Flooring contractors grind concrete floors in garages and factories before coating them. The work is dusty, slow and hard on the people who walk behind the machines all day. A contractor with its own fleet wants an autonomous concrete floor grinder: a self-propelled planetary machine that finds its way across a bay while one person watches over several by radio. The contractor repairs its machines itself, so tools and consumables must be changed on site with hand tools.

The machine works in concrete dust and wet slurry, at 0 to 40 °C. It travels between bays unplugged, up garage ramps and through ordinary site doors. Floors differ in hardness, so one person must be able to change how hard the tools press. Floors also have drainage falls, and the tools must stay flat on them. A stop, on the machine or by radio, must cut the power of every drive.

| Need | Target or limit |
|---|---|
| Machines a year | 120 |
| Working width | 820 mm class |
| Grinding power | 15 kW |
| Site supply | 380 V, IEC 60309 plug, 3P+E, 63 A |
| Site dust extractor | 70 mm hose cuff |
| Load on the tools | adjustable by at least 150 kg |
| Mass, tank empty | 700 kg at most |
| Size in transit | 1,750 long, 1,000 wide, 1,300 mm high at most |
| Travel speed | at least 0.5 m/s |
| Ramp | 15 % |
| Travel unplugged | at least 30 min |
| Change of floor slope | 2 % |
| Water aboard | at least 20 litres |
| Change of tools | two people, no lifting gear |
| Hand force to allow for in service | 600 N per person |

# The design

**What the brief asks in numbers**

I budget 620 kg: 330 for head and motor, 140 for a body with electrics and water tank, 40 for weights, and the rest for frame and drives. These are estimates.

- Ramp: 620 × 9.81 × (0.148 + 0.03 rolling) = 1.08 kN of push.
- Slope: a rigid head across a 2 % change would lift one edge by 811 × 0.02 = 16 mm, more than the 10 mm height of the diamond segments. The head must pitch.
- Tipped for service, both wheels carry everything: 3.0 kN each.

**Choices that set the layout**

| Question | Chosen | Rejected, and why |
|---|---|---|
| Tools | four 278 mm plates on a turning drum, two each way | three plates: one is left without a partner, so the spin torques on the floor don't cancel |
| Power to the tools | one upright motor on the drum's axis, with gears | four motors on the drum: mains through slip rings in slurry |
| Load on the tools | move mass that is already aboard | 150 kg of loose plates: 730 kg even without the 40 kg of weights, over the limit, and lifted by hand |
| Travel | two driven wheels, steered by their difference in speed | one driven wheel: the ramp asks 135 N m, and a 750 W gearmotor gives 129 |
| Body | cabinets on both sides of the motor | a body above the motor, whose top is at 845 mm: the 558 mm cabinets would end above 1,300 |

**Four spindles in an oil bath**

A 20-tooth pinion drives two idlers of 34 teeth, and these drive two spindle gears of 47. Two more idlers reverse the other pair. One spindle also carries a 17-tooth pinion that walks round a fixed gear of 118 and turns the drum once in 17.3 motor turns. No second motor is needed.

If two neighbouring plates carry 470 kg on a hump, each spindle takes 2.3 kN, and together they tilt the drum with 4.6 kN × 191 mm = 880 N m. The two 6024 drum bearings are 40 mm apart, so each takes 22 kN, against a static rating of about 80. They turn round a hollow post, through which the motor's coupling passes.

Rubber discs let each plate follow the floor, and magnets hold the diamond shoes. Two pivots carry the whole head in the frame. It pitches 1.5 degrees nose down and 4.5 up.

**Pressing harder without loose weights**

The body rides on profile rails and slides 400 mm: 180 × 400 / 547 = 132 kg moves between wheels and tools. Two weighted bars swing over from front to back and add 40 kg. The slide alone would need 520 mm for the same effect. I estimate 300 to 470 kg on the tools.

The bars are also the levers for tipping. At 600 N, a 28 mm bar sees 600 × 873 / 2,155 = 243 MPa where it leaves its hub. S235 would yield, so bar and hub are 42CrMo4. Disc springs and bronze washers hold a bar wherever it is let go, and a plunger locks it at both ends.

**Getting off the tools for transit**

A castor on a parallelogram arm lifts the nose by 5 degrees. It carries up to 210 kg, which puts 2,060 × 319 / 78 = 8.4 kN on the ring pin, or 21 MPa in shear. For grinding the raised arm only rests on the pin. Where a hump touches the castor, it rides up.

**Each axis, needed and given**

| Axis | Needs | Has |
|---|---|---|
| Spindle | 1,150 N × 0.4 friction × 0.119 m = 55 N m | 98 × 47 / 20 / 4 = 58 N m up to the motor's rated speed, before losses |
| Wheel | 68 N m on the ramp | 129 N m rated, 300 in short peaks, by a 20:1 gearbox and 3:1 spur pair; the gearbox shaft's radial rating of 3.2 kN is reached at about 200, so the servo driver must be limited to that |
| Slide | 180 × 9.81 × sin 51° = 1.4 kN when tipped | 3 kN, self-locking screw |
| Bar | 82 N m of weight | 155 N m of friction at 0.15, 103 when greasy |

The spindles have little in hand, and losses, still to be worked out, may take it all, so on grabby floors the operator slides the body back. At the outer 6206 of each axle, 3.0 kN × 56.5 mm gives 172 N m, or 65 MPa in the 30 mm shaft.

**Materials and processes at 120 a year**

| Pieces | Material | Process | What it asks of the shape |
|---|---|---|---|
| Drum, lid | A356 | sand cast, milled | draft, round bosses, stock on joints |
| Gears on shafts | 16MnCr5 | turned, hobbed, case hardened | room for the hob to run out |
| Spindles, axles, bar hubs | 42CrMo4 | turned; seats for ball bearings ground | seats in steps |
| Top plate, side plates, fender | S235 | laser, then milled or drilled | flat blanks |
| Rails | S235 tube | sawn; seats and bores finished in the welded frame | stock on the seats |
| Links, deck, cross member | S355 | laser or sawn | flat plate or tube |
| Cabinets, doors, bridge | DC01 | laser, folded | one thickness, open corners |
| Tank | 304 | folded, TIG welded | outside seams |
| Tyres | natural rubber | moulded on turned 6061 rims | a parting line in the tread |

Volumes this low don't pay for pressing tools. A pattern for the drum does pay, as one casting brings five bearing seats and an oil-tight pan.

Bought in are the IEC 160 motor, jaw coupling, servo gearmotors, guides, actuator, castor, inverter, sensors and switchgear. The ball bearings and shaft seals are standard sizes that the contractor can buy itself.

**Lines that must follow a moving body**

Motor cable, wheel leads, earth wire and water hose leave the deck through one split entry and run through a drag chain of 112 mm radius. A steel guard shields them when the machine lies tipped.

Mains terminals sit in the left cabinet and in closed cases on the console, none under the tank. The inverter's 400 W leave through a heat sink outside the cabinet. A 48 V battery feeds wheels and controls, and a charger keeps it full while the machine is plugged in.

**Building it and getting back in**

1. Fill the drum with spindles and idlers, close it with lid and post, then add tools, top plate and shroud.
2. Weld the frame, finish its bores and seats, and fit the wheel drives.
3. Lower the frame on to the head, pin it, and lower the motor.
4. Add arm, guides, deck with tank, cabinets, actuator, console, bars and doors.

For tools and oil, body and bars go back and two people tip the machine to 51 degrees, where it lies on two rubber-shod feet. With the body back, the battery slides out through a hatch in front.

**Check against the brief**

| Target | Verdict |
|---|---|
| 120 a year | met: no process needs more |
| 820 mm class | met: plates span 818, segments sweep 811 |
| 15 kW, site supply | met: 34 A through a 63 A inlet |
| 70 mm dust cuff | met: the cuff goes over the outlet's 70 mm end, up to a collar of 76 |
| 150 kg adjustment | 172 kg by calculation, and by one person, as the slide is driven and a bar takes 263 N; to be tested |
| 700 kg | 620 estimated; to be weighed |
| Transit size | met: 1,555 × 900 × 1,175 mm, bars forward; but doors under 1,500 mm wide are missed until switches on the bars' rests narrow the scanner's field |
| 0.5 m/s | missed until switches on the bars' rests let the controller pass 0.4 m/s; then 50 rpm on 250 mm tyres give 0.65 m/s with the bars forward |
| 15 % ramp | met in torque; grip needs a friction of about 0.3, to be tested on dust; missed at a sharp crest: the tools just touch the floor there, so only rounded crests can be crossed until the castor lifts the nose further; how far, and by what means, has to be worked out |
| 30 min unplugged | met: 1.44 kWh against about 1 kW on the ramp |
| 2 % slope change | met along the travel: 1.5 degrees is 2.6 %; missed across it, where only the rubber discs give, to be tested; the 16 mm above arises there too, so the pivots, and the stop screws beside them, must also let the head roll, by 1.2 degrees each way; how they can, and still load both sides alike, has to be worked out |
| 20 litres | met: 248 × 340 × 296 mm inside, 25 litres |
| Two people, no lifting gear | to be tested: 300 × 9.81 × 0.547 / 1.80 / 2 = 450 N each, in the best direction |
| 600 N by hand | bar and hub bear it: 243 MPa at the bar's root, and 600 × 898 / 2,875 = 187 MPa of shear in the hub's 24 mm square, where tempered 42CrMo4 yields at about 650 and 375; the welded cabinet corner and the wing's welds on the bar are to be tested |
| Stop, on the machine or by radio | met: either opens the contactors of motor and wheels and cuts the actuator's supply |
| Dust, slurry, 0 to 40 °C | to be tested |
| Hand tools on site | met: shoes come off their magnets, plates hang on M10 bolts, oil plugs take a hex key |
| Finds its way, watched by radio | not shown: lidar, computer and radio receiver are aboard, but the software has to be written and tested, and a radio that reports back must be added |

**What I accept**

- Tipping is heavy work: a pull straight back takes near 600 N each, and one straight down, 1.14 m behind the axle, 300 × 9.81 × 0.547 / 1.14 / 2 = 706 N. So the machine must be tipped standing on its castor. It balances at 39 degrees, and with the first 5 done the same pull takes 706 × sin 34° / sin 39° × 1.14 / 1.26 = 568 N, and one that also goes back takes less; to be tested once the machine is weighed.
- Freeing the castor means driving the tools up a 60 mm wedge, which takes 2 kN of the wheels' 2.1. But they then carry only 620 - 300 = 320 kg, so it asks a friction of 2.0 / 3.1 = 0.64, and at 0.3 they slip. Another way to raise the nose has to be worked out before release.
- The main motor has no brake. A stop cuts its power, and the tools run down against the floor.
- The doors open only with the bars back. There the bars stand about 1.5 m high and cross the lidar's view in two narrow sectors. The lidar misses someone standing there, and the bars stick out 0.6 m behind the rear corners, so a safety scanner on the console looks out level, under the bars but above the mains plug and its cable, and trips the stop. Only the wheels brake, and with the body forward they carry just 620 - 300 - 132 = 188 kg. I allow 0.2 s until the brakes bite, and a friction of 0.3. From 0.65 m/s the machine would need 0.37 m, so with the bars back the controller must hold it to 0.4 m/s: 0.4 × 0.2 + 0.4² / (2 × 0.3 × 9.81 × 188 / 620) = 0.17 m. With 0.1 for the scanner's error, its field reaches 0.3 m past the bars, behind and to both sides. The true stopping distance is to be tested. In turns it must hold the bars' ends to 0.4 m/s too.
- The scanner can't tell a wall from a person. So the machine keeps 0.3 m off walls, and a strip of 450 + 300 - 405 = 345 mm is left to a hand grinder. The drives run only by radio, from outside the field.
- In a door the scanner would stop the machine too, as the field asks for 900 + 2 × 300 = 1,500 mm. With both bars forward nothing hides people from the lidar, so a safety switch on each bar's front rest must then narrow the field to the console's 640 mm, and let the controller go faster than 0.4 m/s. These switches and their wiring are still open. So is the guarding in front: the lidar only informs the computer and can't trip the stop, so a second safety scanner or a safety bumper must be added there.
- The bars' hold depends on their friction washers. Greasy ones, at 0.10, would hold only 77 N m of the 82 with nine disc springs, so each bar has twelve: 77 × 12 / 9 = 103 N m. Swinging a clean one up then takes (155 + 82) / 0.9 = 263 N by hand. Below a friction of 0.08 a bar would still sink, so the hold is to be tested with oiled washers.
- If an end switch of the slide fails, the stops catch the guide blocks on a height of only about 2 mm. They may dent, which is to be tested.

The model that follows has neither the rolling head nor the higher nose yet, nor a way to raise the nose on dusty floors, nor a radio that reports back, nor the switches on the bars' rests, nor the guarding in front. All six hold up its release: head, higher nose and radio because the brief asks for them, the way to raise the nose because the castor must be freed before grinding, the switches because it asks for site doors and 0.5 m/s, and switches and guarding because people could be hurt.

design.py (build123d, millimetres) builds the pieces and their assembly, and ends with product, the parts list, where each made piece names the folder of its shop programs. Its other words: bodies: what moves as one, the first standing still; joins: how the copies of a body hold; joints: a tree, each at 0 in the pose drawn; stops: copies that meet at the end of a range; loops: pins that close a linkage; couples: gears, screws, belts and cables; rolls: how it runs on the floor; cables: drawn only; order: each copy with the way it comes from, and how far; show: about six seconds of the product at work; along: threaded on before the wire is fixed; slings: cloth or cord fast to two bodies; yearly: how many are made in a year; spec: the ratings, loads, sizes and flows of such a product; drives: what moves each axis; tools: tool points with their payload. Part 1 of 6:

FILE: design.py
"""Autonomous planetary floor grinder, 820 mm class: a gear head under a 15 kW motor, two driven wheels
a folding castor arm, and a body that slides on the frame to set the load on the tools."""

import math
from functools import cache

from build123d import *


# Chassis sizes: x to the rear, z up from the floor with the tools down, 0 on the head's axis; y is from the middle outward.
LEFT, RIGHT = SIDES = (-1, 1)
TILT = 5  # nose up, standing on the castor
NOD = 1.5  # the head hangs nose down on its rear stops
HEAD_PLAY = 6  # from there to the front stops, as it follows the floor
SEAT = 0.01  # bearing seats on shafts, k6
CLEAR = {3: 3.4, 4: 4.5, 5: 5.5, 6: 6.6, 8: 9, 10: 11, 12: 13.5, 16: 18.5}
G14 = 13.16  # pipe thread G1/4


def polar(r, angle):
    return r * math.cos(math.radians(angle)), r * math.sin(math.radians(angle))


def circle_of(r, count, start=0):
    return [polar(r, start + 360 * k / count) for k in range(count)]


def grid(xs, ys):
    return [(x, y) for x in xs for y in ys]


def step(point, length, angle):
    return point[0] + polar(length, angle)[0], point[1] + polar(length, angle)[1]


def bearing_to(a, b):
    return math.degrees(math.atan2(b[1] - a[1], b[0] - a[0]))


def mesh(phase, teeth, toward, other, near=0):
    """Where a tooth of the other gear stands, when this one has a tooth at phase."""
    angle = toward + 180 + 180 / other - (phase - toward) * teeth / other
    return angle + 360 / other * round((near - angle) * other / 360)


# Gearing in the drum
MODULE, BACKLASH = 4, 0.25
Z_INPUT, Z_IDLER, Z_SPINDLE, Z_WALKER, Z_FIXED = 20, 34, 47, 17, 118
IDLER_R = MODULE * (Z_INPUT + Z_IDLER) / 2
SPINDLE_R = IDLER_R + MODULE * (Z_IDLER + Z_SPINDLE) / 2
SPINDLES = circle_of(SPINDLE_R, 4)
SPAN, PAIR, REACH = math.hypot(IDLER_R, SPINDLE_R), MODULE * Z_IDLER, SPINDLE_R - IDLER_R
REVERSER = step((IDLER_R, 0), PAIR, bearing_to((IDLER_R, 0), SPINDLES[1]) - math.degrees(math.acos((PAIR**2 + SPAN**2 - REACH**2) / (2 * PAIR * SPAN))))
IDLERS = [(IDLER_R, 0), REVERSER, (-IDLER_R, 0), (-REVERSER[0], -REVERSER[1])]  # idler k drives spindle k
GEAR_Z, GEAR_W = 100, 30
WALKER_Z, WALKER_W = 137, 22
FIXED_Z, FIXED_T, FIXED_PILOT, FIXED_PILOT_D = 141, 15, 3, 120.02
FIXED_WINDOWS, FIXED_WINDOW_D, FIXED_CLAMPS = circle_of(148, 6), 116, circle_of(195, 6, 30)
IDLER_BEARING_Z, INPUT_BEARING_Z = 105, 42
COUPLING_D, COUPLING_HUB, COUPLING_GAP, SPIDER_W, SPIDER_BORE, JAW_ARC = 80, 45, 24, 18, 38, 22.5  # jaw coupling size 38: 325 N m, where the motor's 98 ask 206 when warm and with shocks
DRUM_ANGLE = 15
WALKER_PHASE = mesh(-DRUM_ANGLE, Z_FIXED, 0, Z_WALKER, 60)
INPUT_PHASE = mesh(mesh(WALKER_PHASE, Z_SPINDLE, 180, Z_IDLER), Z_IDLER, 180, Z_INPUT)
IDLER_PHASES = []
for k, spot in enumerate(IDLERS):
    IDLER_PHASES.append(mesh(IDLER_PHASES[-1], Z_IDLER, bearing_to(IDLERS[k - 1], spot), Z_IDLER) if k % 2 else mesh(INPUT_PHASE, Z_INPUT, 90 * k, Z_IDLER))
SPINDLE_PHASES = [mesh(phase, Z_IDLER, bearing_to(IDLERS[k], SPINDLES[k]), Z_SPINDLE, WALKER_PHASE + 90 * k) for k, phase in enumerate(IDLER_PHASES)]

# Drum, lid and post
DRAFT, GATE_FLAT, GATE_H = 1.5, 1.5, 14  # the flat is where the gate is milled off
DRUM_Z, DRUM_FLOOR, BOSS_TOP, RIM_Z = 72, 82, 97, 166
DRUM_R, DRUM_IN_R, RING_R = 392, 377, 384.5
RING_GROOVE = (4, 2.3)  # grooves for O-rings: width, depth
CAP_RING, CAP_GROOVE, HUB_RING, HUB_GROOVE = (74, 2), (2.5, 1.55), (40, 1.5), (2, 1.15)
PIN_RING, PIN_GROOVE, PIN_RING_Z = (26, 2), (2.6, 1.6), 93.3
LID_SCREWS, LID_DOWELS = circle_of(397, 12, 15), circle_of(397, 2, 60)
LID_DOWEL_HOLE, LID_DOWEL_SLOT = 8.03, 1  # one dowel centres the lid; the other only clocks it, in a radial slot that is so much longer than wide
LID_CLAMPS, LID_CLAMP_D, LID_CLAMP_DEPTH, DRILL_POINT = LID_SCREWS[::2], 15, 5, 118  # drilled recesses for the screws that hold the lid while its joint face is milled
# With the machine on its tail feet and the inner plug below the middle, VG 320 goes in at the top plug until it reaches the inner one: 8 litres.
PLUGS = [*circle_of(320, 2, 135), polar(125, 135)]
BREATHER, BREATHER_Z, BREATHER_BOSS = polar(160, 22.5), 190, 36
CAP_SCREWS, CAP_D, CAP_T, CAP_SPIGOT, CAP_FLOOR = circle_of(44, 4, 45), 104, 10, 3, 2
CAP_Z, FLOOR_BEARING_Z = DRUM_Z - CAP_T, DRUM_Z + CAP_SPIGOT
IDLER_FOOT = 8
LID_R, LID_CORE_R, LID_HUB_R, LID_PLATE, LID_RIM, LID_BOSS, LID_TOP = 410, 78, 110, 175, 180, 198, 254
TOP_BEARING_Z = 168
DRUM_BEARING_Z, SPACER_L, SPACER_BORE = (168, 208), 12, 165
LID_BORE, POST_D = 179.91, 119.98  # the outer rings turn, and stay tight when the lid is 50 K warm; the inner rings slide on and are clamped
RETAINER_T, RETAINER_NIP = 6, 0.5  # its screws clamp the outer rings before it meets the lid
RETAINER_Z = RIM_Z - RETAINER_NIP - RETAINER_T
POST_SHOULDER, POST_FLANGE, POST_FLANGE_D, POST_SPIGOT, POST_BORE = 236, 259, 188, 100, COUPLING_D + 6
POST_SEAL, POST_SPIGOT_D = (130, 160, 12), POST_SPIGOT - 0.06
RETAINER_SCREWS, FIXED_SCREWS, POST_SCREWS = circle_of(99, 6, 30), circle_of(51.5, 8, 22.5), circle_of(78, 8)

# Tools
TOOL_D, TOOL_Z, TOOL_T = 278, 16, 12
DISC_D, DISC_T, HUB_T, SPINDLE_END = 150, 15, 12, 44
DISC_Z = TOOL_Z + TOOL_T
HUB_Z = DISC_Z + DISC_T
HUB_BOLTS, PLATE_BOLTS = circle_of(55, 3, 30), circle_of(55, 3, 90)
MAGNET_R, MAGNET_D, MAGNET_T, SHOE_PINS = 100, 32, 5, circle_of(24, 3)
SHOE_ANGLES, SLOT_ANGLES = (0, 120, 240), (60, 180, 300)

# Top plate, motor and shroud
PLATE_Z, PLATE_LEDGE, PLATE_TOP, PLATE_R, PLATE_STEP_R = 275, 283, 295, 320, 285
MOTOR_BOLTS, MOTOR_SPIGOT, MOTOR_RECESS, MOTOR_FLANGE_T = circle_of(150, 4, 45), 250, 6, 18  # IEC 160, flange FF300
MOTOR_D, MOTOR_SHAFT_L, MOTOR_RING_T, MOTOR_RING_SPIGOT, MOTOR_RING_BORE = 350, 110, 15, 5, 200  # the ring ends the motor's shaft at the coupling's gap
MOTOR_Z, MOTOR_RING_SPIGOT_D = PLATE_TOP + MOTOR_RING_T, MOTOR_SPIGOT - 0.15  # the coupling bears 0.28 of offset
COWL_R, COWL_Z, MOTOR_TOP = 176, (675, 741, 810), 845
COWL_SCREW_ANGLES, COWL_SCREW_Z = (45, 135, 225, 315), 703
SHROUD_R, SHROUD_T, SHROUD_FLAT_R, SHROUD_EDGE, SHROUD_SEAM = 428, 2, 335, 231, 213
WALL_T, WALL_Z = 3, 80
SKIRT_GAP, SKIRT_T, SKIRT_Z, SKIRT_H = 2, 2.5, 40, 142
SKIRT_R = SHROUD_R + SKIRT_GAP + SKIRT_T
STRIP_H, STRIP_FREE, FELT_T, FELT_H = 28, 13, 3, 12  # more rubber stands below the steel than the segments wear; the felt closes the gap
SKIRT_ANGLES, SKIRT_SCREW_Z, SKIRT_SLOT = (45, 135, 225, 315), 106, 50
SHROUD_SCREWS = circle_of(303, 12, 15)
CONE_SCREW_R, CONE_SCREW_ANGLES = 345, (212, 227, 244, 249)
WATER_D, WATER_R, WATER_CLIPS = 8, 325, (255, 315)  # the hose's clips lie under the shroud's screws at these angles
PORT_D, PORT_WALL, PORT_AT, PORT_RISE, PORT_ENDS, PORT_MITRE = 50, 2, (320, 300, 266), 5, (-125, 35), 60
HOSE_D, HOSE_RUN, HOSE_BEND, HOSE_CUFF = 56, 110, 60, 14
NOZZLE = (-190, -150)

# Frame
RAIL_Y, RAIL_Z, RAIL_W, RAIL_H, RAIL_WALL, RAIL_X = 258, 387, 60, 80, 6, (-255, 640)
RAIL_TOP, RAIL_BOTTOM, RAIL_IN, RAIL_OUT = RAIL_Z + RAIL_H / 2, RAIL_Z - RAIL_H / 2, RAIL_Y - RAIL_W / 2, RAIL_Y + RAIL_W / 2
LUG_W, LUG_T, FOOT_T, FOOT_SCREWS = 60, 20, 8, [(-42, 0), (42, 0)]
LUG_WINDOW, PIN_SCREWS = (78, 26), [(-23, 0), (23, 0)]
LUG_PLAY = 1.5  # to each pin's shoulder, for the welded frame's width
RAIL_SCREWS, TAB_SCREW_Z = grid((-230, 185, 600), (RAIL_Z + 20,)), (450, 467)
CLAMP_SCREWS, CLAMP_W, CABLE_Y, CABLE_Z = grid((110, 325, 540), (RAIL_Z - 14,)), 39, 203, RAIL_Z + 8  # the motor's cable along the left rail
HEAD_STOP_X, HEAD_STOP_Y = 105, 250
END_T, BELLOWS_W, BELLOWS_TOP = 10, 58, 482
CROSS_W, CROSS_H, CROSS_WALL, CROSS_Z, CROSS_Y = 40, 80, 6, 373, 290
CROSS_BACK = RAIL_X[0] - END_T
CROSS_SCREWS = grid((219, 266), (358, 391))
BOX_Y, BOX_T, BOX_BACK, BOX_TOP, FENDER_T = 230, 8, 650, 337, 10
BOX_FRONT = [(442, BOX_TOP), (442, 160), (492, 48), (615, 48)]
BOX_KNEE = (BOX_BACK, 100)  # the rear corner stays inside the tyres, however far the machine is tipped
FENDER_X, FENDER_Y = (370, 664), 330
FENDER_HOLES, FENDER_GLAND, FRAME_EARTH = grid((633,), (-30, -70)), 25, (634, 20)
TONGUE_X, TONGUE_Y = 215, 145  # the drag chain lies on it
DUCT_X, DUCT_W, DUCT_H = 537, 160, 80
OUTLET = (580, BOX_TOP - DUCT_H / 2)
COVER_SCREWS = grid((-BOX_Y - BOX_T / 2, BOX_Y + BOX_T / 2), (120, 190, 310))

# Wheels
AXLE_X, WHEEL_R, RIM_R = 547, 125, 100
TYRE_Y, TYRE_W, TREADS = 297, 95, 24
WHEEL_MODULE, Z_PINION, Z_WHEEL = 2.5, 18, 54
PINION_ANGLE = 120
PINION = polar(WHEEL_MODULE * (Z_PINION + Z_WHEEL) / 2, PINION_ANGLE)
WHEEL_GEAR_Y, WHEEL_GEAR_W, AXLE_BEARING_Y, AXLE_COLLAR, AXLE_END = 196, 25, (234, 280), 306, 384
HOUSING_SCREWS, HOUSING_FLANGE, HOUSING_END = circle_of(54, 6), 250, 302
WEB_Y, WEB_T, LOCK_PINS, RIM_HOLES = 342.3, 14, circle_of(60, 2, 40), circle_of(60, 2, 72)
MOUNT_Y, MOUNT_T, MOUNT_SCREWS, MOUNT_DOWELS = 173, 10, grid((-45, 45), (10, 38)), grid((-45, 45), (24,))
GEARBOX_D, GEARBOX_PILOT, GEARBOX_SHAFT, GEARBOX_SCREWS = 90, 68, 22, circle_of(40, 4, 45)  # planetary gearbox, frame 90

# Castor arm
UPPER_PIVOT, LOWER_PIVOT, LINK_L, LINK_ANGLE, ARM_LIFT = (-287, 451), (-357, 355), 360, 212.7, 90
LINK_W = math.dist(UPPER_PIVOT, LOWER_PIVOT) * math.sin(math.radians(bearing_to(UPPER_PIVOT, LOWER_PIVOT) - LINK_ANGLE))  # down, the links lie on each other
ARM_T, CHEEK_Y, LINK_Y, ARM_PIN, BUSH_D = 8, 47.5, 57, 16, 18
LOCK_AT, UPPER_TIE, LOWER_TIE, TIE_D = 78, 132, 36, 16
LOCK = step(UPPER_PIVOT, LOCK_AT, LINK_ANGLE)
ARM_REST = math.degrees(math.asin((LINK_W + ARM_PIN + 0.2) / 2 / LOCK_AT))  # for grinding, the upper links lie on the ring pin
PIN_HALF = LINK_Y + ARM_T + 0.3
LINCH_Y, LINCH_D, LINCH_LIFT = LINK_Y + ARM_T + 6, 4.5, 40
CASTOR_X, CASTOR_H, CASTOR_R, TRAIL, CASTOR_BOLTS, SOLE_T = -632, 185, 75, 42, grid((-52.5, 52.5), (-37.5, 37.5)), 6
CHEEK_TIE = (15, 136)

# Slide
STROKE, OVERRUN, STOP_H = 400, 5, 24  # the actuator's end switches end the stroke; the stops on the rails stand so far beyond it
BLOCK_X, BLOCK_L, BLOCK_SCREWS = (-95, 115), 77.5, grid((-18, 18), (-16, 16))  # size 20 profile rail
GUIDE_SCREWS = grid(range(-90, 511, 60), (0,))
GUIDE_W, GUIDE_X = 20, (BLOCK_X[0] - BLOCK_L / 2 - OVERRUN + 0.5, BLOCK_X[1] + BLOCK_L / 2 + STROKE + OVERRUN - 0.5)
SEAT_W, SEAT_T, SEAT_SHOULDER = 30, 4, 2
GUIDE_Z = RAIL_TOP + SEAT_T
SLIDE_STOPS = [(BLOCK_X[0] - BLOCK_L / 2 - OVERRUN - 10, 0), (BLOCK_X[1] + BLOCK_L / 2 + STROKE + OVERRUN + 10, 0)]
SADDLE_X, SADDLE_Z, BLOCK_TOP, DECK_Z, DECK_T = (-150, 170), RAIL_TOP + 3, GUIDE_Z + 30, 484, 6
DECK_TOP = DECK_Z + DECK_T
SADDLE_SCREWS = [(x, RAIL_Y) for x in (-95, -40, 60, 150)]
SADDLE_SIDE_SCREWS = grid((-68, 68), (471,))
REST_SCREWS, REST_T = [(215, 312), (275, 312)], 6
FLOOR_SCREWS, BEAM_Y = grid((-105, -70, 120, 300, 470), (215,)), 219
PASSING = 3  # room between what slides and the rails' end plates
RAM_Y, RAM_Z, RAM_X, EYE_W, EAR_T = 330, 457, (-205, 438), 16, 15

# Tail feet. With body and bars back the machine balances on its wheels at 39 degrees; it is tipped on past that, and lies on these for the change of tools.
TIP_ANGLE, TAIL_Y, TAIL_Z, TAIL_T, PAD_D, PAD_H = 51, 180, 457, 25, 36, 18
TAIL_SOLE = (AXLE_X - STROKE + (WHEEL_R + polar(TAIL_Z - WHEEL_R, TIP_ANGLE)[0]) / polar(1, TIP_ANGLE)[1], TAIL_Z)
TAIL_SEAT = step(TAIL_SOLE, PAD_H, TIP_ANGLE + 90)
ANCHOR = (525, 0)  # the supply cable's mesh grip hooks in here

# Drag chain, lying on its side
CHAIN_R, CHAIN_AT, CHAIN_ENDS, CHAIN_LINKS = 112.5, (345, 12.5), (548, 386), 13  # the radius is 7.5 diameters of the motor's cable; fixed end, moving end
CHAIN_W, CHAIN_H, CHAIN_BAR, CHAIN_BAND, CHAIN_Z = 28, 88, 4, 6.5, BOX_TOP + FENDER_T + 0.5
CHAIN_Y = [CHAIN_AT[1] + s * CHAIN_R for s in SIDES]
CHAIN_TAB, CHAIN_SCREW_Z, CHAIN_LUG_T = 30, (370, 415.5), 6
DECK_WINDOW, ENTRY_Y, SWEEP_X = (462, 80, 30), 95, 415  # the lines' bends under the deck end at SWEEP_X
GUARD_X, GUARD_Z, GUARD_W, GUARD_T, GUARD_CLEAR = 518, 353, 60, 4, 16  # the last is its room over the floor when the machine lies on its tail feet
# diameter, height in the chain, x in the deck's entry plate
LINES = {"motor": (15, 363, 491), "water": (WATER_D, 376, 477), "earth": (5, 384, 468), "right power": (9, 393, 458), "right encoder": (6, 402, 448), "left power": (9, 411, 439), "left encoder": (6, 420, 430)}

# Cabinets
CAB_Y, CAB_DEPTH, CAB_T, CAB_BACK, CAB_TOP = 203, 147, 2, 582, 1048
CAB = [(-124, DECK_TOP), (490, DECK_TOP), (CAB_BACK, 592), (CAB_BACK, CAB_TOP), (255, CAB_TOP), (-89, 925), (-149, 513)]
CAB_RIM = CAB_Y + CAB_DEPTH
FRONT_ANGLE = bearing_to(CAB[6], CAB[5])
VENT_Y, VENTS, VENT_CUT = 272, (81, 313), 92
DOOR_Y, DOOR_T, DOOR_LIP, DOOR_LAP, DOOR_CUT, DOOR_SWING = 357, 1.5, 16, 3.5, (420, 874), 110  # the cut is long enough to swing past the bar's hub
HINGE_X, HINGE_Y, HINGE_Z, HINGE_SCREWS = CAB_BACK + 11, 346, (640, 832), grid((-15,), (-32, 32))
LATCH, LATCH_KEY, KEEPER_Y = (-34, 701), -24, 332
KEY_AT = step(LATCH, LATCH_KEY, FRONT_ANGLE)
WEB_ENDS, CORNER_WEB_T = [(456, CAB_TOP - CAB_T), (CAB_BACK - CAB_T, 902)], 3
CORNER_T, GUSSET_T, CORNER_SCREWS = 8, 12, [(495, 1020), (569, 1035), (567, 950)]
BAR_PIVOT, BAR_Y, BAR_D, BAR_L, BAR_ANGLE, BAR_SWING = (542, 1013), 425, 28, 898, 224, 190
BAR_HUB_D, BAR_HUB_Y, POST_OD = 50, (402, 445), 48
BAR_SOCKET, SHANK_D, SHANK_SQUARE, SHANK_THREAD, BAR_BUSH_D, BAR_BUSH_L = 17, 32, 24, (20, 1.5), 36, 20  # the socket goes so far past the hub's axis
LINING_T, CAM_D, CAM_T, DOG_R, DOG_ARC = 2, 46, 12, 33, (90, 130)  # the dog's angles count from the bar
DISC_SPRING, DISC_FITTED = (20.4, 40, 2.25), 2.5  # DIN 2093 A 40, 3.15 high when free
DISC_NEST, DISC_PACKS, WEB_WINDOW = 4, 3, (90, 24)  # springs nested in a pack, packs in a row; the window lets a spanner at their nut
PLUNGER_THREAD, PLUNGER_PIN, PLUNGER_LIFT, PLUNGER_HOLE = (12, 1.5), 8, 6, 10
PLUNGER_ANGLE = 180 - BAR_SWING / 2  # from the bar; one hole in the shank meets the plunger in front, and its mirror image behind
WING_T, WING_BACK, WING_BOTTOM, WING_CHAMFER, PAD_X = 25, 436, DECK_Z + PAD_H, 102, 270
STUDS = {LEFT: grid((230, 450), (535, 900)), RIGHT: grid((-35, 450), (535, 900))}
BACKPLATE_Y, BACKPLATE_T = CAB_Y + CAB_T + 5.2, 5
POCKET_W, POCKET_H, POCKET_Y, SINK = 188, 330, 269, (150, 230, 60)  # the inverter's heat sink stands outside the cabinet's air
MAINS_HOLE, MAINS_HOLE_D = (265, 745), 40  # in the left cabinet's back, under the console
CABLE_HOLES, CABLE_HOLE_D = [(520, 690), (520, 800)], 76
PANEL_Y, EARTH, DOOR_EARTH = BACKPLATE_Y + BACKPLATE_T, (495, 590), (545, 620)
EARTH_LOOP = (562, 690)  # the door's earth lead stands in a loop, which opens with the door

# Units on the backplates: middle x and z, width, height, depth
INVERTER, MAINS_FILTER, CHARGER = (106, 765, 170, 250, 72), (268, 640, 100, 150, 60), (385, 640, 110, 170, 60)
EARTH_BAR, EARTH_WAYS, EARTH_WAY_DEPTH = (453, 640, 16, 110, 16), grid((0,), range(-44, 45, 22)), 10
COMPUTER, SERVO_DRIVERS, IMU = (90, 820, 180, 120, 60), [(40, 640, 95, 140, 45), (160, 640, 95, 140, 45)], (215, 830, 36, 40, 22)
DIN_RAILS, DIN_L = {LEFT: (338, 845), RIGHT: (345, 650)}, 240
DIN_SCREWS = [(-112, 0), (112, 0)]
BOARD_AT, BOARD_W, BOARD_H, BOARD_HOLES, BOARD_LIFT = (345, 830), 160, 100, grid((-75, -28, 28, 75), (-45, 45)), 12
BOARD_PLUGS = {"24 V": (-4, -44), "safety": (-17, -44), "actuator": (-46, -44), "valve": (-58, 44), "lamp": (-38, 44), "fans": (-18, 44), "bus": (56, -44), "inputs": (14, -44)}

# Middle bay, its inside
BAY_Y, BRIDGE_X = CAB_Y - 1, 220
BRIDGE_FEET, PANEL_FEET, BRIDGE_SCREWS = grid((BRIDGE_X - 14,), (-170, 170)), grid((CAB_BACK - 16,), (-150, 150)), grid((CAB_BACK - 16,), (-150, 0, 150))
BATTERY_X, BATTERY_Y, BATTERY_H, BATTERY_PLUG = (238, 413), 165, 165, (268, 25, 20)  # its socket: x, half width, height
SKID_Y, SKID_H, SKID_T = 130, 15, 10  # it slides on these over the hatch's sill
BATTERY_Z = DECK_TOP + SKID_H
HATCH, HATCH_LAP, HATCH_SCREWS = (-172, 172, 504, 694), (24, 6), grid((-184, 184), (530, 670))
STRAP_X = sum(BATTERY_X) / 2
STRAP_SCREWS = [(STRAP_X, s * (BATTERY_Y + 15)) for s in SIDES]
TANK_X, TANK_Y, TANK_Z, TANK_T = (238, 490), 172, (700, 1000), 2
TANK_POSTS, FILLER, DRAIN, ANTENNA = grid((252, 470), (-185, 185)), (385, 0), (465, 30), (333, 0)
NECK_TOP, NECK_THREAD = 1080, (56, 3, 20)
FILLER_HOLE, RAM_HOLE = 60, (468, 322)
CONSOLE_X, CONSOLE_Y, CONSOLE_Z, CONSOLE_SCREWS, CONSOLE_BOLTS = 650, 320, (695, 1050), [(-280, 1015), (280, 1015)], grid((630,), (708, 730))
STOP_AT, KEY_SWITCH_AT, DISPLAY_AT, INLET_AT, MAIN_SWITCH_AT = (-170, 985), (170, 985), (0, 930), (0, 775), (-150, 775)
INLET_SCREWS, INLET_HOLE, PANEL_HOLE, PANEL_EARTH, CONSOLE_EARTH = grid((-42, 42), (-42, 42)), 72, (130, 800), (-90, 560), (-75, 722)
SCANNER_AT, SCANNER_SCREWS, SCANNER_PLUG = (200, 852), grid((-28, 28), (-18, 18)), (20, 14)  # it looks out under the bars and over the mains plug
HOOD_X, HOOD_Y, HOOD_Z, HOOD_T = 82, 86, (1024, 1084), 3
HOOD_SCREWS, HOOD_HOLE, HOOD_HOLE_D = grid((-60, 60), (965, 1005)), (0, 1022), 32
LIDAR_X, LIDAR_SCREWS = 152, grid((-24, 24), (-18, 18))
LAMP_AT, LAMP_BOLT, CAMERA_AT, PLUG_AT = (50, 1017), (100, 968), (115, 1042), (165, 1052)

# Frames
CHASSIS = Pos(AXLE_X, 0, WHEEL_R) * Rot(0, TILT, 0) * Pos(-AXLE_X, 0, -WHEEL_R)
HUNG = Pos(0, 0, RAIL_Z) * Rot(0, -NOD, 0) * Pos(0, 0, -RAIL_Z)
HEAD = CHASSIS * HUNG
DRUM = HEAD * Rot(0, 0, DRUM_ANGLE)
CASTOR = Pos(CASTOR_X, 0, CASTOR_H)
UPRIGHT, OVER, BACK, FRONT = Rot(90, 0, 0), Rot(180, 0, 0), Location(Plane.YZ), Location(Plane.YZ) * Rot(0, 180, 0)


def point(frame, x=0, y=0, z=0):
    return list((frame * Pos(x, y, z)).position)


def way(frame, x=0, y=0, z=1):
    return list(((frame * Pos(x, y, z)).position - frame.position).normalized())


def side(s, spot, y, frame=CHASSIS):
    """At spot (x, z), y from the middle on side s; its z points outward and its y up."""
    return frame * Location(Plane((spot[0], s * y, spot[1]), x_dir=(-s, 0, 0), z_dir=(0, s, 0)))


def flat(s, y, t=0, frame=CHASSIS):
    """The place of a plate that is drawn in x and z, and fills y to y + t on side s."""
    return frame * Pos(0, s * y + t * (s > 0), 0) * UPRIGHT


def port_place(s):
    return Pos(PORT_AT[0], s * PORT_AT[1], PORT_AT[2]) * Rot(0, -PORT_RISE, 0)


HOSE_HOLE = point(HUNG * port_place(LEFT), HOSE_RUN + HOSE_BEND)[::2]
UPPER_END, LOWER_END = (step(p, LINK_L, LINK_ANGLE) for p in (UPPER_PIVOT, LOWER_PIVOT))
CHEEK_PINS = [tuple(point(CASTOR.inverse() * CHASSIS, x, 0, z)[::2]) for x, z in (UPPER_END, LOWER_END)]


# ---------------------------------------------------------------- sketches and features

ORIGIN = [(0, 0)]
BASE, TOP = (Align.CENTER, Align.CENTER, Align.MIN), (Align.CENTER, Align.CENTER, Align.MAX)
CUT = Mode.SUBTRACT
KEYS = {22: (6, 6, 3.5), 30: (8, 7, 4), 40: (12, 8, 5), 42: (12, 8, 5)}  # DIN 6885: width, height, depth in the shaft


def up(z):
    return Pos(0, 0, z)


def down(z):
    """A face that looks down; x stays as it is, and y is reversed."""
    return Pos(0, 0, z) * OVER


def flipped(spots):
    return [(x, -y) for x, y in spots]


def around(centres, spots):
    return [(a + x, b + y) for a, b in centres for x, y in spots]


def both_sides(spots):
    return [(x, s * y) for s in SIDES for x, y in spots]


def on(place, spots=ORIGIN):
    return [place * Pos(x, y) for x, y in spots]


def outline(corners, radius=0, plane=Plane.XY):
    """A face through corners (x, y) or (x, y, radius)."""
    corners = [(Vector(c[0], c[1]), c[2] if len(c) > 2 else radius) for c in corners]
    if sum(a.cross(b).Z for (a, _), (b, _) in zip(corners, corners[1:] + corners[:1])) < 0:
        corners.reverse()
    ends, edges = [], []
    for k, (p, r) in enumerate(corners):
        a, b = (corners[k - 1][0] - p).normalized(), (corners[(k + 1) % len(corners)][0] - p).normalized()
        half = math.acos(max(-1, min(1, a.dot(b)))) / 2
        ends.append((p + a * (r / math.tan(half)), p + b * (r / math.tan(half))))
        if r:
            edges.append(Edge.make_three_point_arc(ends[-1][0], p + (a + b).normalized() * (r / math.sin(half) - r), ends[-1][1]))
    edges += [Edge.make_line(ends[k - 1][1], ends[k][0]) for k in range(len(ends)) if (ends[k - 1][1] - ends[k][0]).length > 1e-6]
    face = Face(Wire(edges))
    return plane * (face if face.normal_at().Z > 0 else -face)


def oblong(x0, x1, y0, y1):
    return [(x0, y0), (x1, y0), (x1, y1), (x0, y1)]


def inset(corners, by):
    """An anticlockwise polygon with its edges moved inward; by is one size, or one for each edge."""
    count, moved = len(corners), []
    by = by if isinstance(by, list) else [by] * count
    for k, p in enumerate(corners):
        a, b = polar(1, bearing_to(corners[k - 1], p) + 90), polar(1, bearing_to(p, corners[(k + 1) % count]) + 90)
        det = a[0] * b[1] - a[1] * b[0]
        moved.append((p[0] + (by[k - 1] * b[1] - by[k] * a[1]) / det, p[1] + (by[k] * a[0] - by[k - 1] * b[0]) / det))
    return moved


def bent(path, t, plane=Plane.XY):
    """The section of a strip that lies to the left of path, bent at an inside radius of t (1.5 t from 3 mm on)."""
    r, angles = t if t < 3 else 1.5 * t, [bearing_to(a, b) for a, b in zip(path, path[1:])]
    near, far = [(*path[0], 0)], [(*step(path[0], t, angles[0] + 90), 0)]
    for p, a, b in zip(path[1:], angles, angles[1:]):
        turn = (b - a + 180) % 360 - 180
        near.append((*p, r + t * (turn > 0)))
        far.append((*step(p, t / math.cos(math.radians(turn / 2)), a + turn / 2 + 90), r + t * (turn < 0)))
    return outline([*near, (*path[-1], 0), (*step(path[-1], t, angles[-1] + 90), 0), *far[::-1]], plane=plane)


def pan(corners, t, depth, plain=()):
    """A sheet on z = 0 with its edges folded up to depth; corners are its outside, plain lists edges without a flange."""
    r, count = t if t < 3 else 1.5 * t, len(corners)
    base = inset(corners, [0 if k in plain else r + t for k in range(count)])
    extrude(outline(base), t)
    angles = [bearing_to(base[k], base[(k + 1) % count]) for k in range(count)]
    holes(up(t), [p for k, p in enumerate(base) if k not in plain and (k - 1) % count not in plain], t, t)
    for k in set(range(count)) - set(plain):
        length, more, relief = math.dist(base[k], base[(k + 1) % count]), [], []
        for other in ((k - 1) % count, (k + 1) % count):
            turn = abs((angles[other] - angles[k] + 180) % 360 - 180)
            more.append(0 if other in plain else r * math.tan(math.radians(turn / 2)) - 0.3)
            relief.append(0 if other in plain else t / 2)
        edge, a, b = Pos(*base[k]) * Rot(0, 0, angles[k]), relief[0], length - relief[1]
        add(edge * Solid.revolve(Face(Wire.make_polygon([(a, 0, 0), (b, 0, 0), (b, 0, t), (a, 0, t)])), 90, Axis((0, 0, r + t), (-1, 0, 0))))
        block(-more[0], length + more[1], -r - t, -r, r + t, depth, place=edge)


def half_section(outer, inner=(), start=0, edge=0.5):
    """Half of a turned piece, from start upward. outer and inner are steps (diameter, up to z); outside corners are chamfered."""
    corners = []
    for steps in (outer, inner or [(0, outer[-1][1])]):
        levels = [start, *(z for _, z in steps)]
        corners.append([(d / 2, z) for (d, _), a, b in zip(steps, levels, levels[1:]) for z in (a, b)])
    corners, broken = corners[0] + corners[1][::-1], []
    for k, p in enumerate(corners):
        a, b = corners[k - 1], corners[(k + 1) % len(corners)]
        outside = (p[0] - a[0]) * (b[1] - p[1]) - (p[1] - a[1]) * (b[0] - p[0]) > 0
        if edge and outside and p[0] > 0 and min(math.dist(p, a), math.dist(p, b)) >= 2.2 * edge:
            broken += [step(p, edge, bearing_to(p, a)), step(p, edge, bearing_to(p, b))]
        else:
            broken.append(p)
    return outline(broken, plane=Plane.XZ)


def sector(r0, r1, a0, a1):
    arc = lambda r, a, b: Edge.make_three_point_arc(polar(r, a), polar(r, (a + b) / 2), polar(r, b))
    return Face(Wire([Edge.make_line(polar(r0, a0), polar(r1, a0)), arc(r1, a0, a1), Edge.make_line(polar(r1, a1), polar(r0, a1)), arc(r0, a1, a0)]))


def block(x0, x1, y0, y1, z0, z1, mode=Mode.ADD, place=Pos()):
    with Locations(place * Pos(x0, y0, z0)):
        Box(x1 - x0, y1 - y0, z1 - z0, align=Align.MIN, mode=mode)


def bosses(z, spots, d, height, draft):
    """Cast on a face at z, with a fillet at the foot."""
    section = outline([(0, -1), (d / 2 + 4, -1), (d / 2 + 4, 0), (d / 2, 0, 4), (d / 2 - height * math.tan(math.radians(draft)), height), (0, height)], plane=Plane.XZ)
    for place in on(up(z), spots):
        add(place * Solid.revolve(section, 360, Axis.Z))


def posts(place, spots, d, height, draft=0):
    with Locations(*on(place, spots)):
        if draft:
            Cone(d / 2, d / 2 - height * math.tan(math.radians(draft)), height, align=BASE)
        else:
            Cylinder(d / 2, height, align=BASE)


def holes(place, spots, d, depth):
    with Locations(*on(place, spots)):
        Cylinder(d / 2, depth, align=TOP, mode=CUT)


def sunk_holes(place, spots, size, depth):
    """Clearance holes for countersunk screws, ISO 10642."""
    holes(place, spots, CLEAR[size], depth)
    with Locations(*on(place, spots)):
        Cone(CLEAR[size] / 2, 1.12 * size, 1.12 * size - CLEAR[size] / 2, align=TOP, mode=CUT)


def ring_groove(r, z, width, depth):
    revolve(outline(oblong(r - width / 2, r + width / 2, z - depth, z), plane=Plane.XZ), Axis.Z, mode=CUT)


def kidney(r, width, a0, a1):
    """An arc with round ends."""
    cap = lambda a, s: Edge.make_three_point_arc(polar(r - width / 2, a), step(polar(r, a), width / 2, a + 90 * s), polar(r + width / 2, a))
    arc = lambda at: Edge.make_three_point_arc(polar(at, a0), polar(at, (a0 + a1) / 2), polar(at, a1))
    return Face(Wire([cap(a0, -1), arc(r + width / 2), cap(a1, 1), arc(r - width / 2)]))


def key_place(d, z):
    """The floor of a keyseat on the +x side of a shaft, its middle at z."""
    return Location(Plane((d / 2 - KEYS[d][2], 0, z), x_dir=(0, 0, 1), z_dir=(1, 0, 0)))


def key_face(d, length):
    return outline(oblong(-length / 2, length / 2, -KEYS[d][0] / 2, KEYS[d][0] / 2), KEYS[d][0] / 2)


def keyseat(d, z, length, angle=0):
    extrude(Rot(0, 0, angle) * key_place(d, z) * key_face(d, length), 6, mode=CUT)


def keyway_top(d):
    return d / 2 + KEYS[d][1] - KEYS[d][2] + 0.3


def keyway(d, z0, z1, double=False):
    block(-keyway_top(d) * double, keyway_top(d), -KEYS[d][0] / 2, KEYS[d][0] / 2, z0, z1, CUT)


def gear_face(module, teeth):
    """Involute teeth of 20 degrees, one of them on +x."""
    pitch = module * teeth / 2
    base, tip, root = pitch * math.cos(math.radians(20)), pitch + module, pitch - 1.25 * module
    involute = lambda r: math.tan(a := math.acos(min(base / r, 1))) - a
    half = lambda r: math.degrees((math.pi * module / 2 - BACKLASH) / (2 * pitch) + involute(pitch) - involute(r))
    low = max(base, root + 0.3 * module)
    radii, foot, edges = [low + (tip - low) * (k / 4) ** 1.4 for k in range(5)], half(low) + math.degrees(0.15 * module / root), []
    for k in range(teeth):
        at = 360 * k / teeth
        for s in (-1, 1):
            ends, waist = (polar(root, at + s * foot), polar(low, at + s * half(low))), polar((root + low) / 2, at + s * (0.72 * half(low) + 0.28 * foot))
            edges += [Edge.make_three_point_arc(ends[0], waist, ends[1]) if low == base else Edge.make_line(*ends), Edge.make_spline([Vector(*polar(r, at + s * half(r))) for r in radii])]
        edges.append(Edge.make_three_point_arc(polar(tip, at - half(tip)), polar(tip, at), polar(tip, at + half(tip))))
        edges.append(Edge.make_three_point_arc(polar(root, at + foot), polar(root, at + 180 / teeth), polar(root, at + 360 / teeth - foot)))
    face = Face(Wire(edges))
    return face if face.normal_at().Z > 0 else -face


def cut_teeth(module, teeth, z0, z1):
    rim = Face(Wire.make_circle(module * (teeth / 2 + 2)), [gear_face(module, teeth).outer_wire()])
    extrude(up(z0) * rim, z1 - z0, dir=(0, 0, 1), mode=CUT)


def tip_d(module, teeth):
    return module * (teeth + 2)


def tube_face(w, h, wall, plane):
    """A rectangular hollow section."""
    outer, inner = (outline(oblong(-w / 2 + k, w / 2 - k, -h / 2 + k, h / 2 - k), 2 * wall - k) for k in (0, wall))
    return plane * Face(outer.outer_wire(), [inner.outer_wire()])


def for_side(s, plane):
    """Mirrors the left piece into the right one."""
    if s == RIGHT:
        mirror(about=plane, mode=Mode.REPLACE)


# ---------------------------------------------------------------- standard parts


def shank(d, length, top=0):
    revolve(outline([(0, top), (d / 2, top), (d / 2, 0.6 - length), (d / 2 - 0.6, -length), (0, -length)], plane=Plane.XZ), Axis.Z)


def hexagon(across, z0, z1, mode=Mode.ADD):
    extrude(up(z0) * outline(circle_of(across / math.sqrt(3), 6)), z1 - z0, mode=mode)


SOCKET = {3: 2.5, 4: 3, 5: 4, 6: 5, 8: 6, 10: 8, 12: 10}
SPANNER = {5: (8, 3.5, 4.7), 6: (10, 4, 5.2), 8: (13, 5.3, 6.8), 10: (16, 6.4, 8.4), 12: (18, 7.5, 10.8), 16: (24, 10, 14.8), 20: (30, 12.5, 18)}  # across flats, head, nut


@cache
def cap_screw(d, length):
    r = {3: 5.5, 4: 7, 5: 8.5, 6: 10, 8: 13, 10: 16, 12: 18}[d] / 2
    with BuildPart() as part:
        shank(d, length)
        revolve(outline([(0, 0), (r, 0), (r, 0.9 * d), (r - 0.09 * d, d), (0, d)], plane=Plane.XZ), Axis.Z)
        hexagon(SOCKET[d], 0.45 * d, d, CUT)
    return part.part


@cache
def button_screw(d, length):
    r, high = {4: 7.6, 5: 9.5, 6: 10.5, 8: 14, 10: 17.5}[d] / 2, 0.55 * d
    with BuildPart() as part:
        shank(d, length)
        revolve(outline([(0, 0), (r, 0), (r, 0.15 * high), (0.8 * r, 0.6 * high), (0.42 * r, high), (0, high)], plane=Plane.XZ), Axis.Z)
        hexagon(0.6 * d, 0.4 * high, high, CUT)
    return part.part


@cache
def sunk_screw(d, length):
    with BuildPart() as part:
        shank(d, length)
        revolve(outline([(0, 0), (1.12 * d, 0), (d / 2, -0.62 * d), (0, -0.62 * d)], plane=Plane.XZ), Axis.Z)
        hexagon(0.6 * d, -0.44 * d, 0, CUT)
    return part.part


@cache
def hex_bolt(d, length):
    across, high, _ = SPANNER[d]
    with BuildPart() as part:
        hexagon(across, 0, high)
        revolve(outline([(0, 0), (across / 2, 0), (across, high / 2), (across / 2, high), (0, high)], plane=Plane.XZ), Axis.Z, mode=Mode.INTERSECT)
        shank(d, length)
    return part.part


@cache
def set_screw(d, length):
    with BuildPart() as part:
        shank(d, length)
        hexagon(d / 2, -d / 2, 0, CUT)
    return part.part


@cache
def nut(d):
    with BuildPart() as part:
        hexagon(SPANNER[d][0], 0, SPANNER[d][2])
        holes(down(0), ORIGIN, d, 2 * d)
    return part.part


@cache
def lock_nut(d):
    """ISO 10511"""
    across, _, high = SPANNER[d]
    top = high + 0.3 * d
    with BuildPart() as part:
        hexagon(across, 0, high)
        revolve(outline([(0, high), (0.47 * across, high), (0.4 * across, top), (0, top)], plane=Plane.XZ), Axis.Z)
        holes(down(0), ORIGIN, d, top)
    return part.part


@cache
def o_ring(bore, cord):
    with BuildPart() as part:
        Torus((bore + cord) / 2, cord / 2)
    return part.part


@cache
def ring(bore, outside, high, edge=0):
    """Washers, bushes, spacers and the rings of bearings."""
    with BuildPart() as part:
        revolve(half_section([(outside, high)], [(bore, high)] if bore else (), edge=edge), Axis.Z)
    return part.part


def balls(d, outside, width, play, mode):
    """The room that a bearing's balls sweep."""
    with Locations(up(width / 2)):
        Torus((d + outside) / 4, 0.145 * (outside - d) + play, mode=mode)


@cache
def inner_ring(d, outside, width):
    with BuildPart() as part:
        revolve(half_section([(d + 0.3 * (outside - d), width)], [(d, width)], edge=1), Axis.Z)
        balls(d, outside, width, 0, Mode.ADD)
    return part.part


@cache
def outer_ring(d, outside, width):
    with BuildPart() as part:
        revolve(half_section([(outside, width)], [(outside - 0.3 * (outside - d), width)], edge=1), Axis.Z)
        balls(d, outside, width, 0.1, CUT)
    return part.part


@cache
def circlip(groove, free, t):
    """DIN 471 and 472, seated on the groove's diameter; free is the diameter of its other edge."""
    with BuildPart() as part:
        extrude(sector(min(groove, free) / 2, max(groove, free) / 2, 195, 525), t, dir=(0, 0, 1))
    return part.part


@cache
def lip_seal(bore, outside, high):
    """DIN 3760 AS, with a dust lip at its back."""
    with BuildPart() as part:
        a, b = bore / 2, outside / 2 + 0.1
        lips = [(a + 1, high - 1), (a, high - 2), (a, high - 3), (a + 1, 1.5), (a, 0.6), (a, 0)]
        revolve(outline([(b - 0.6, 0), (b, 0.6), (b, high - 0.6), (b - 0.6, high), (b - 2, high), (b - 2, 2), (a + 3, 2), (a + 3, high - 1), *lips], plane=Plane.XZ), Axis.Z)
    return part.part


@cache
def key(d, length):
    with BuildPart() as part:
        extrude(key_face(d, length), KEYS[d][1])
    return part.part


@cache
def clinch_nut(d):
    neck, body, high = {5: (6.4, 8.7, 2), 6: (8.7, 11, 4)}[d]
    with BuildPart() as part:
        revolve(half_section([(neck, 0), (body, high)], [(d, high)], start=-0.9, edge=0), Axis.Z)
    return part.part


@cache
def grommet(hole, t):
    with BuildPart() as part:
        revolve(half_section([(hole + 6, 0), (hole, t), (hole + 6, t + 2)], [(hole - 5, t + 2)], start=-2, edge=0), Axis.Z)
    return part.part


@cache
def membrane_entry(hole, t):
    """Each cable is pushed through its skin, which closes round it; the holes are left out"""
    with BuildPart() as part:
        add(grommet(hole, t))
        posts(up(t / 2 - 0.5), ORIGIN, hole - 4, 1)
    return part.part


B6024, B6205, B6206, B6207, B4206 = (120, 180, 28), (25, 52, 15), (30, 62, 16), (35, 72, 17), (30, 62, 20)
CLIP30, CLIP40, CLIP62 = (28.6, 35, 1.5), (37.5, 46, 1.75), (65, 56, 2)


# ---------------------------------------------------------------- grinding head


def taper(height):
    return height * math.tan(math.radians(DRAFT))


def drum_casting(stock=0):
    """Open pan with a boss under each shaft; stock lies on the faces that are milled."""
    low, high = DRUM_Z - stock, RIM_Z + stock
    with BuildPart() as part:
        revolve(outline([(0, low), (DRUM_R + taper(stock), low), (DRUM_R - taper(high - DRUM_Z), high), (DRUM_IN_R + taper(high - DRUM_FLOOR), high), (DRUM_IN_R, DRUM_FLOOR, 6), (0, DRUM_FLOOR)], plane=Plane.XZ), Axis.Z)
        posts(up(low), LID_SCREWS + LID_DOWELS, 26 + 2 * taper(stock), high - low, DRAFT)
        for spots, d in ((SPINDLES + ORIGIN, 112), (IDLERS, 56), (PLUGS, 36)):
            bosses(DRUM_FLOOR, spots, d, BOSS_TOP - DRUM_FLOOR + stock, 10)
    return part.part


@cache
def make_drum():
    with BuildPart() as part:
        add(drum_casting())
        holes(down(DRUM_Z), SPINDLES + ORIGIN, B6207[1], CAP_SPIGOT + B6207[2])
        holes(down(DRUM_Z), SPINDLES + ORIGIN, 62, BOSS_TOP - DRUM_Z)
        holes(down(DRUM_Z), around(SPINDLES + ORIGIN, CAP_SCREWS), 6, 19)
        holes(up(BOSS_TOP), IDLERS, 30, IDLER_FOOT)
        sunk_holes(down(DRUM_Z), flipped(IDLERS), 10, BOSS_TOP - DRUM_Z)
        holes(up(BOSS_TOP), PLUGS, 16, BOSS_TOP - DRUM_Z)
        holes(up(RIM_Z), LID_SCREWS, 8, 22)
        holes(up(RIM_Z), LID_DOWELS, 8, 14)
        block(DRUM_R - GATE_FLAT, DRUM_R, -40, 40, DRUM_Z, DRUM_Z + GATE_H, CUT)
        ring_groove(RING_R, RIM_Z, *RING_GROOVE)
    return part.part


def lid_casting(stock=0):
    """Ribbed plate with the hub for the drum's bearings."""
    low = RIM_Z - stock
    with BuildPart() as part:
        revolve(outline([(LID_CORE_R - 2 * taper(LID_TOP - low), low), (LID_R + taper(stock), low), (LID_R - taper(LID_RIM + stock - RIM_Z), LID_RIM + stock), (384 + taper(stock), LID_RIM + stock), (384 - taper(LID_RIM - LID_PLATE), LID_PLATE, 3), (LID_HUB_R, LID_PLATE, 8),
                         (LID_HUB_R - taper(LID_TOP + stock - LID_PLATE), LID_TOP + stock), (LID_CORE_R, LID_TOP + stock)], plane=Plane.XZ), Axis.Z)
        bosses(LID_PLATE, SPINDLES, 82, LID_BOSS - LID_PLATE, 8)
        bosses(LID_PLATE, [BREATHER], BREATHER_BOSS, BREATHER_Z - LID_PLATE + stock, 8)
        for k in range(8):
            rib = [Rot(0, 0, 45 * k) * outline([(-w, LID_PLATE - 1), (w, LID_PLATE - 1), (w - taper(z - LID_PLATE + 1), z), (-w + taper(z - LID_PLATE + 1), z)], plane=Plane.YZ.offset(x)) for x, z, w in ((LID_HUB_R - 6, 222, 5), (250 + 136 * (k % 2), 190 - 12 * (k % 2), 5))]
            loft(rib, ruled=True)
    return part.part


@cache
def make_lid():
    with BuildPart() as part:
        add(lid_casting())
        holes(down(RIM_Z), ORIGIN, LID_BORE, POST_SHOULDER - RIM_Z)
        holes(up(BREATHER_Z), [BREATHER], 16, BREATHER_Z - RIM_Z)
        holes(up(LID_TOP), ORIGIN, POST_SEAL[1], LID_TOP - RIM_Z)
        holes(down(RIM_Z), SPINDLES, B6205[1], TOP_BEARING_Z + B6205[2] + 1 - RIM_Z)
        holes(down(RIM_Z), RETAINER_SCREWS, 6, 19)
        holes(up(LID_RIM), LID_SCREWS, CLEAR[8], LID_RIM - RIM_Z)
        holes(down(RIM_Z), flipped(LID_CLAMPS), LID_CLAMP_D, LID_CLAMP_DEPTH)
        with Locations(*on(down(RIM_Z + LID_CLAMP_DEPTH), flipped(LID_CLAMPS))):
            Cone(0, LID_CLAMP_D / 2, LID_CLAMP_D / 2 / math.tan(math.radians(DRILL_POINT / 2)), align=TOP, mode=CUT)
        holes(up(LID_RIM), LID_DOWELS[:1], LID_DOWEL_HOLE, LID_RIM - RIM_Z)
        with BuildSketch(Plane.XY.offset(RIM_Z)), Locations(LID_DOWELS[1]):
            SlotCenterToCenter(LID_DOWEL_SLOT, LID_DOWEL_HOLE, rotation=bearing_to(*LID_DOWELS))
        extrude(amount=LID_RIM - RIM_Z, mode=CUT)
        block(LID_R - GATE_FLAT, LID_R, -40, 40, RIM_Z, LID_RIM, CUT)
    return part.part


@cache
def make_post():
    """The drum turns on it, and the motor's shaft runs through it. The fixed gear's screws clamp the inner rings against its shoulder."""
    foot = FIXED_Z + FIXED_T - FIXED_PILOT + 0.5
    with BuildPart() as part:
        revolve(half_section([(POST_D, POST_SHOULDER), (POST_SEAL[0], POST_FLANGE), (POST_FLANGE_D, PLATE_Z), (POST_SPIGOT_D, PLATE_Z + 8)], [(POST_BORE, PLATE_Z + 8)], start=foot), Axis.Z)
        holes(down(foot), FIXED_SCREWS, 8, 20)
        holes(up(PLATE_Z), POST_SCREWS, 10, PLATE_Z - POST_FLANGE)
    return part.part


def make_inner_spacer():
    return ring(B6024[0] + 0.2, 132, SPACER_L, 0.5)


def make_outer_spacer():
    return ring(SPACER_BORE, B6024[1] - 0.3, SPACER_L, 0.5)


@cache
def make_retainer():
    top = DRUM_BEARING_Z[0] - RETAINER_Z
    with BuildPart() as part:
        revolve(half_section([(2 * LID_HUB_R, RETAINER_T), (B6024[1] - 0.2, top)], [(SPACER_BORE, top)]), Axis.Z)
        sunk_holes(down(0), RETAINER_SCREWS, 6, RETAINER_T)
    return part.part


@cache
def make_fixed_gear():
    with BuildPart() as part:
        extrude(gear_face(MODULE, Z_FIXED), FIXED_T)
        holes(up(FIXED_T), ORIGIN, POST_BORE, FIXED_T)
        holes(up(FIXED_T), ORIGIN, FIXED_PILOT_D, FIXED_PILOT)
        holes(up(FIXED_T), FIXED_SCREWS + FIXED_CLAMPS, CLEAR[8], FIXED_T)
        holes(up(FIXED_T), FIXED_WINDOWS, FIXED_WINDOW_D, FIXED_T)
    return part.part


BEARING_TOP, GEAR_TOP = FLOOR_BEARING_Z + B6207[2], GEAR_Z + GEAR_W
COUPLING_Z = GEAR_TOP + 1
INPUT_TOP = COUPLING_Z + COUPLING_HUB
INPUT_KEY, HUB_KEY, GEAR_KEY, WALKER_KEY = (42, COUPLING_Z + COUPLING_HUB / 2, 40), (30, 57, 22), (40, 115, 25), (30, 148.5, 18)  # shaft, height, length


@cache
def make_input_pinion():
    """Runs in two bearings of its own."""
    lower = [(25 + SEAT, INPUT_BEARING_Z + B6205[2]), (31, FLOOR_BEARING_Z), (35 + SEAT, BEARING_TOP)]
    with BuildPart() as part:
        revolve(half_section([*lower, (46, GEAR_Z - 1), (tip_d(MODULE, Z_INPUT), COUPLING_Z), (41.98, INPUT_TOP)], start=INPUT_BEARING_Z), Axis.Z)
        cut_teeth(MODULE, Z_INPUT, GEAR_Z - 1, COUPLING_Z)
        keyseat(*INPUT_KEY)
    return part.part


COUPLING_SCREW = Pos(36, 0, COUPLING_HUB / 2) * BACK
SPIDER_PIP = (COUPLING_GAP - SPIDER_W) / 2

@cache
def coupling_hub():
    """One half of a jaw coupling; the other is the same, turned over."""
    high = COUPLING_HUB + COUPLING_GAP - SPIDER_PIP
    with BuildPart() as part:
        revolve(half_section([(COUPLING_D, COUPLING_HUB)], [(42, COUPLING_HUB)]), Axis.Z)
        extrude([up(COUPLING_HUB) * sector(SPIDER_BORE / 2 + 7, COUPLING_D / 2 - 0.5, a + JAW_ARC / 2, a + 1.5 * JAW_ARC) for a in range(0, 360, 90)], high - COUPLING_HUB, dir=(0, 0, 1))
        keyway(42, 0, high)
        holes(COUPLING_SCREW * up(4.5), ORIGIN, 8, 20)
    return part.part


@cache
def coupling_spider():
    with BuildPart() as part:
        revolve(half_section([(SPIDER_BORE + 13, SPIDER_PIP + SPIDER_W)], [(SPIDER_BORE, SPIDER_PIP + SPIDER_W)], start=SPIDER_PIP, edge=0), Axis.Z)
        extrude([up(SPIDER_PIP) * sector(SPIDER_BORE / 2 + 5, COUPLING_D / 2 - 1, a - JAW_ARC / 2 - 0.1, a + JAW_ARC / 2 + 0.1) for a in range(0, 360, 45)], SPIDER_W, dir=(0, 0, 1))
        posts(up(0), circle_of(COUPLING_D / 2 - 7, 4, 45), 4, COUPLING_GAP)
    return part.part


IDLER_SEAT, IDLER_BORE = IDLER_BEARING_Z - GEAR_Z, B4206[1] - 0.02  # N7, as the outer ring turns
IDLER_PIN_D = B4206[0] - 0.02  # the inner ring stands still and slides on, so that the bearing keeps its clearance


@cache
def make_idler():
    with BuildPart() as part:
        revolve(half_section([(tip_d(MODULE, Z_IDLER), GEAR_W)], [(62.4, IDLER_SEAT - 2.15), (CLIP62[0], IDLER_SEAT), (IDLER_BORE, IDLER_SEAT + B4206[2]), (55, GEAR_W)], edge=0.7), Axis.Z)
        cut_teeth(MODULE, Z_IDLER, 0, GEAR_W)
    return part.part
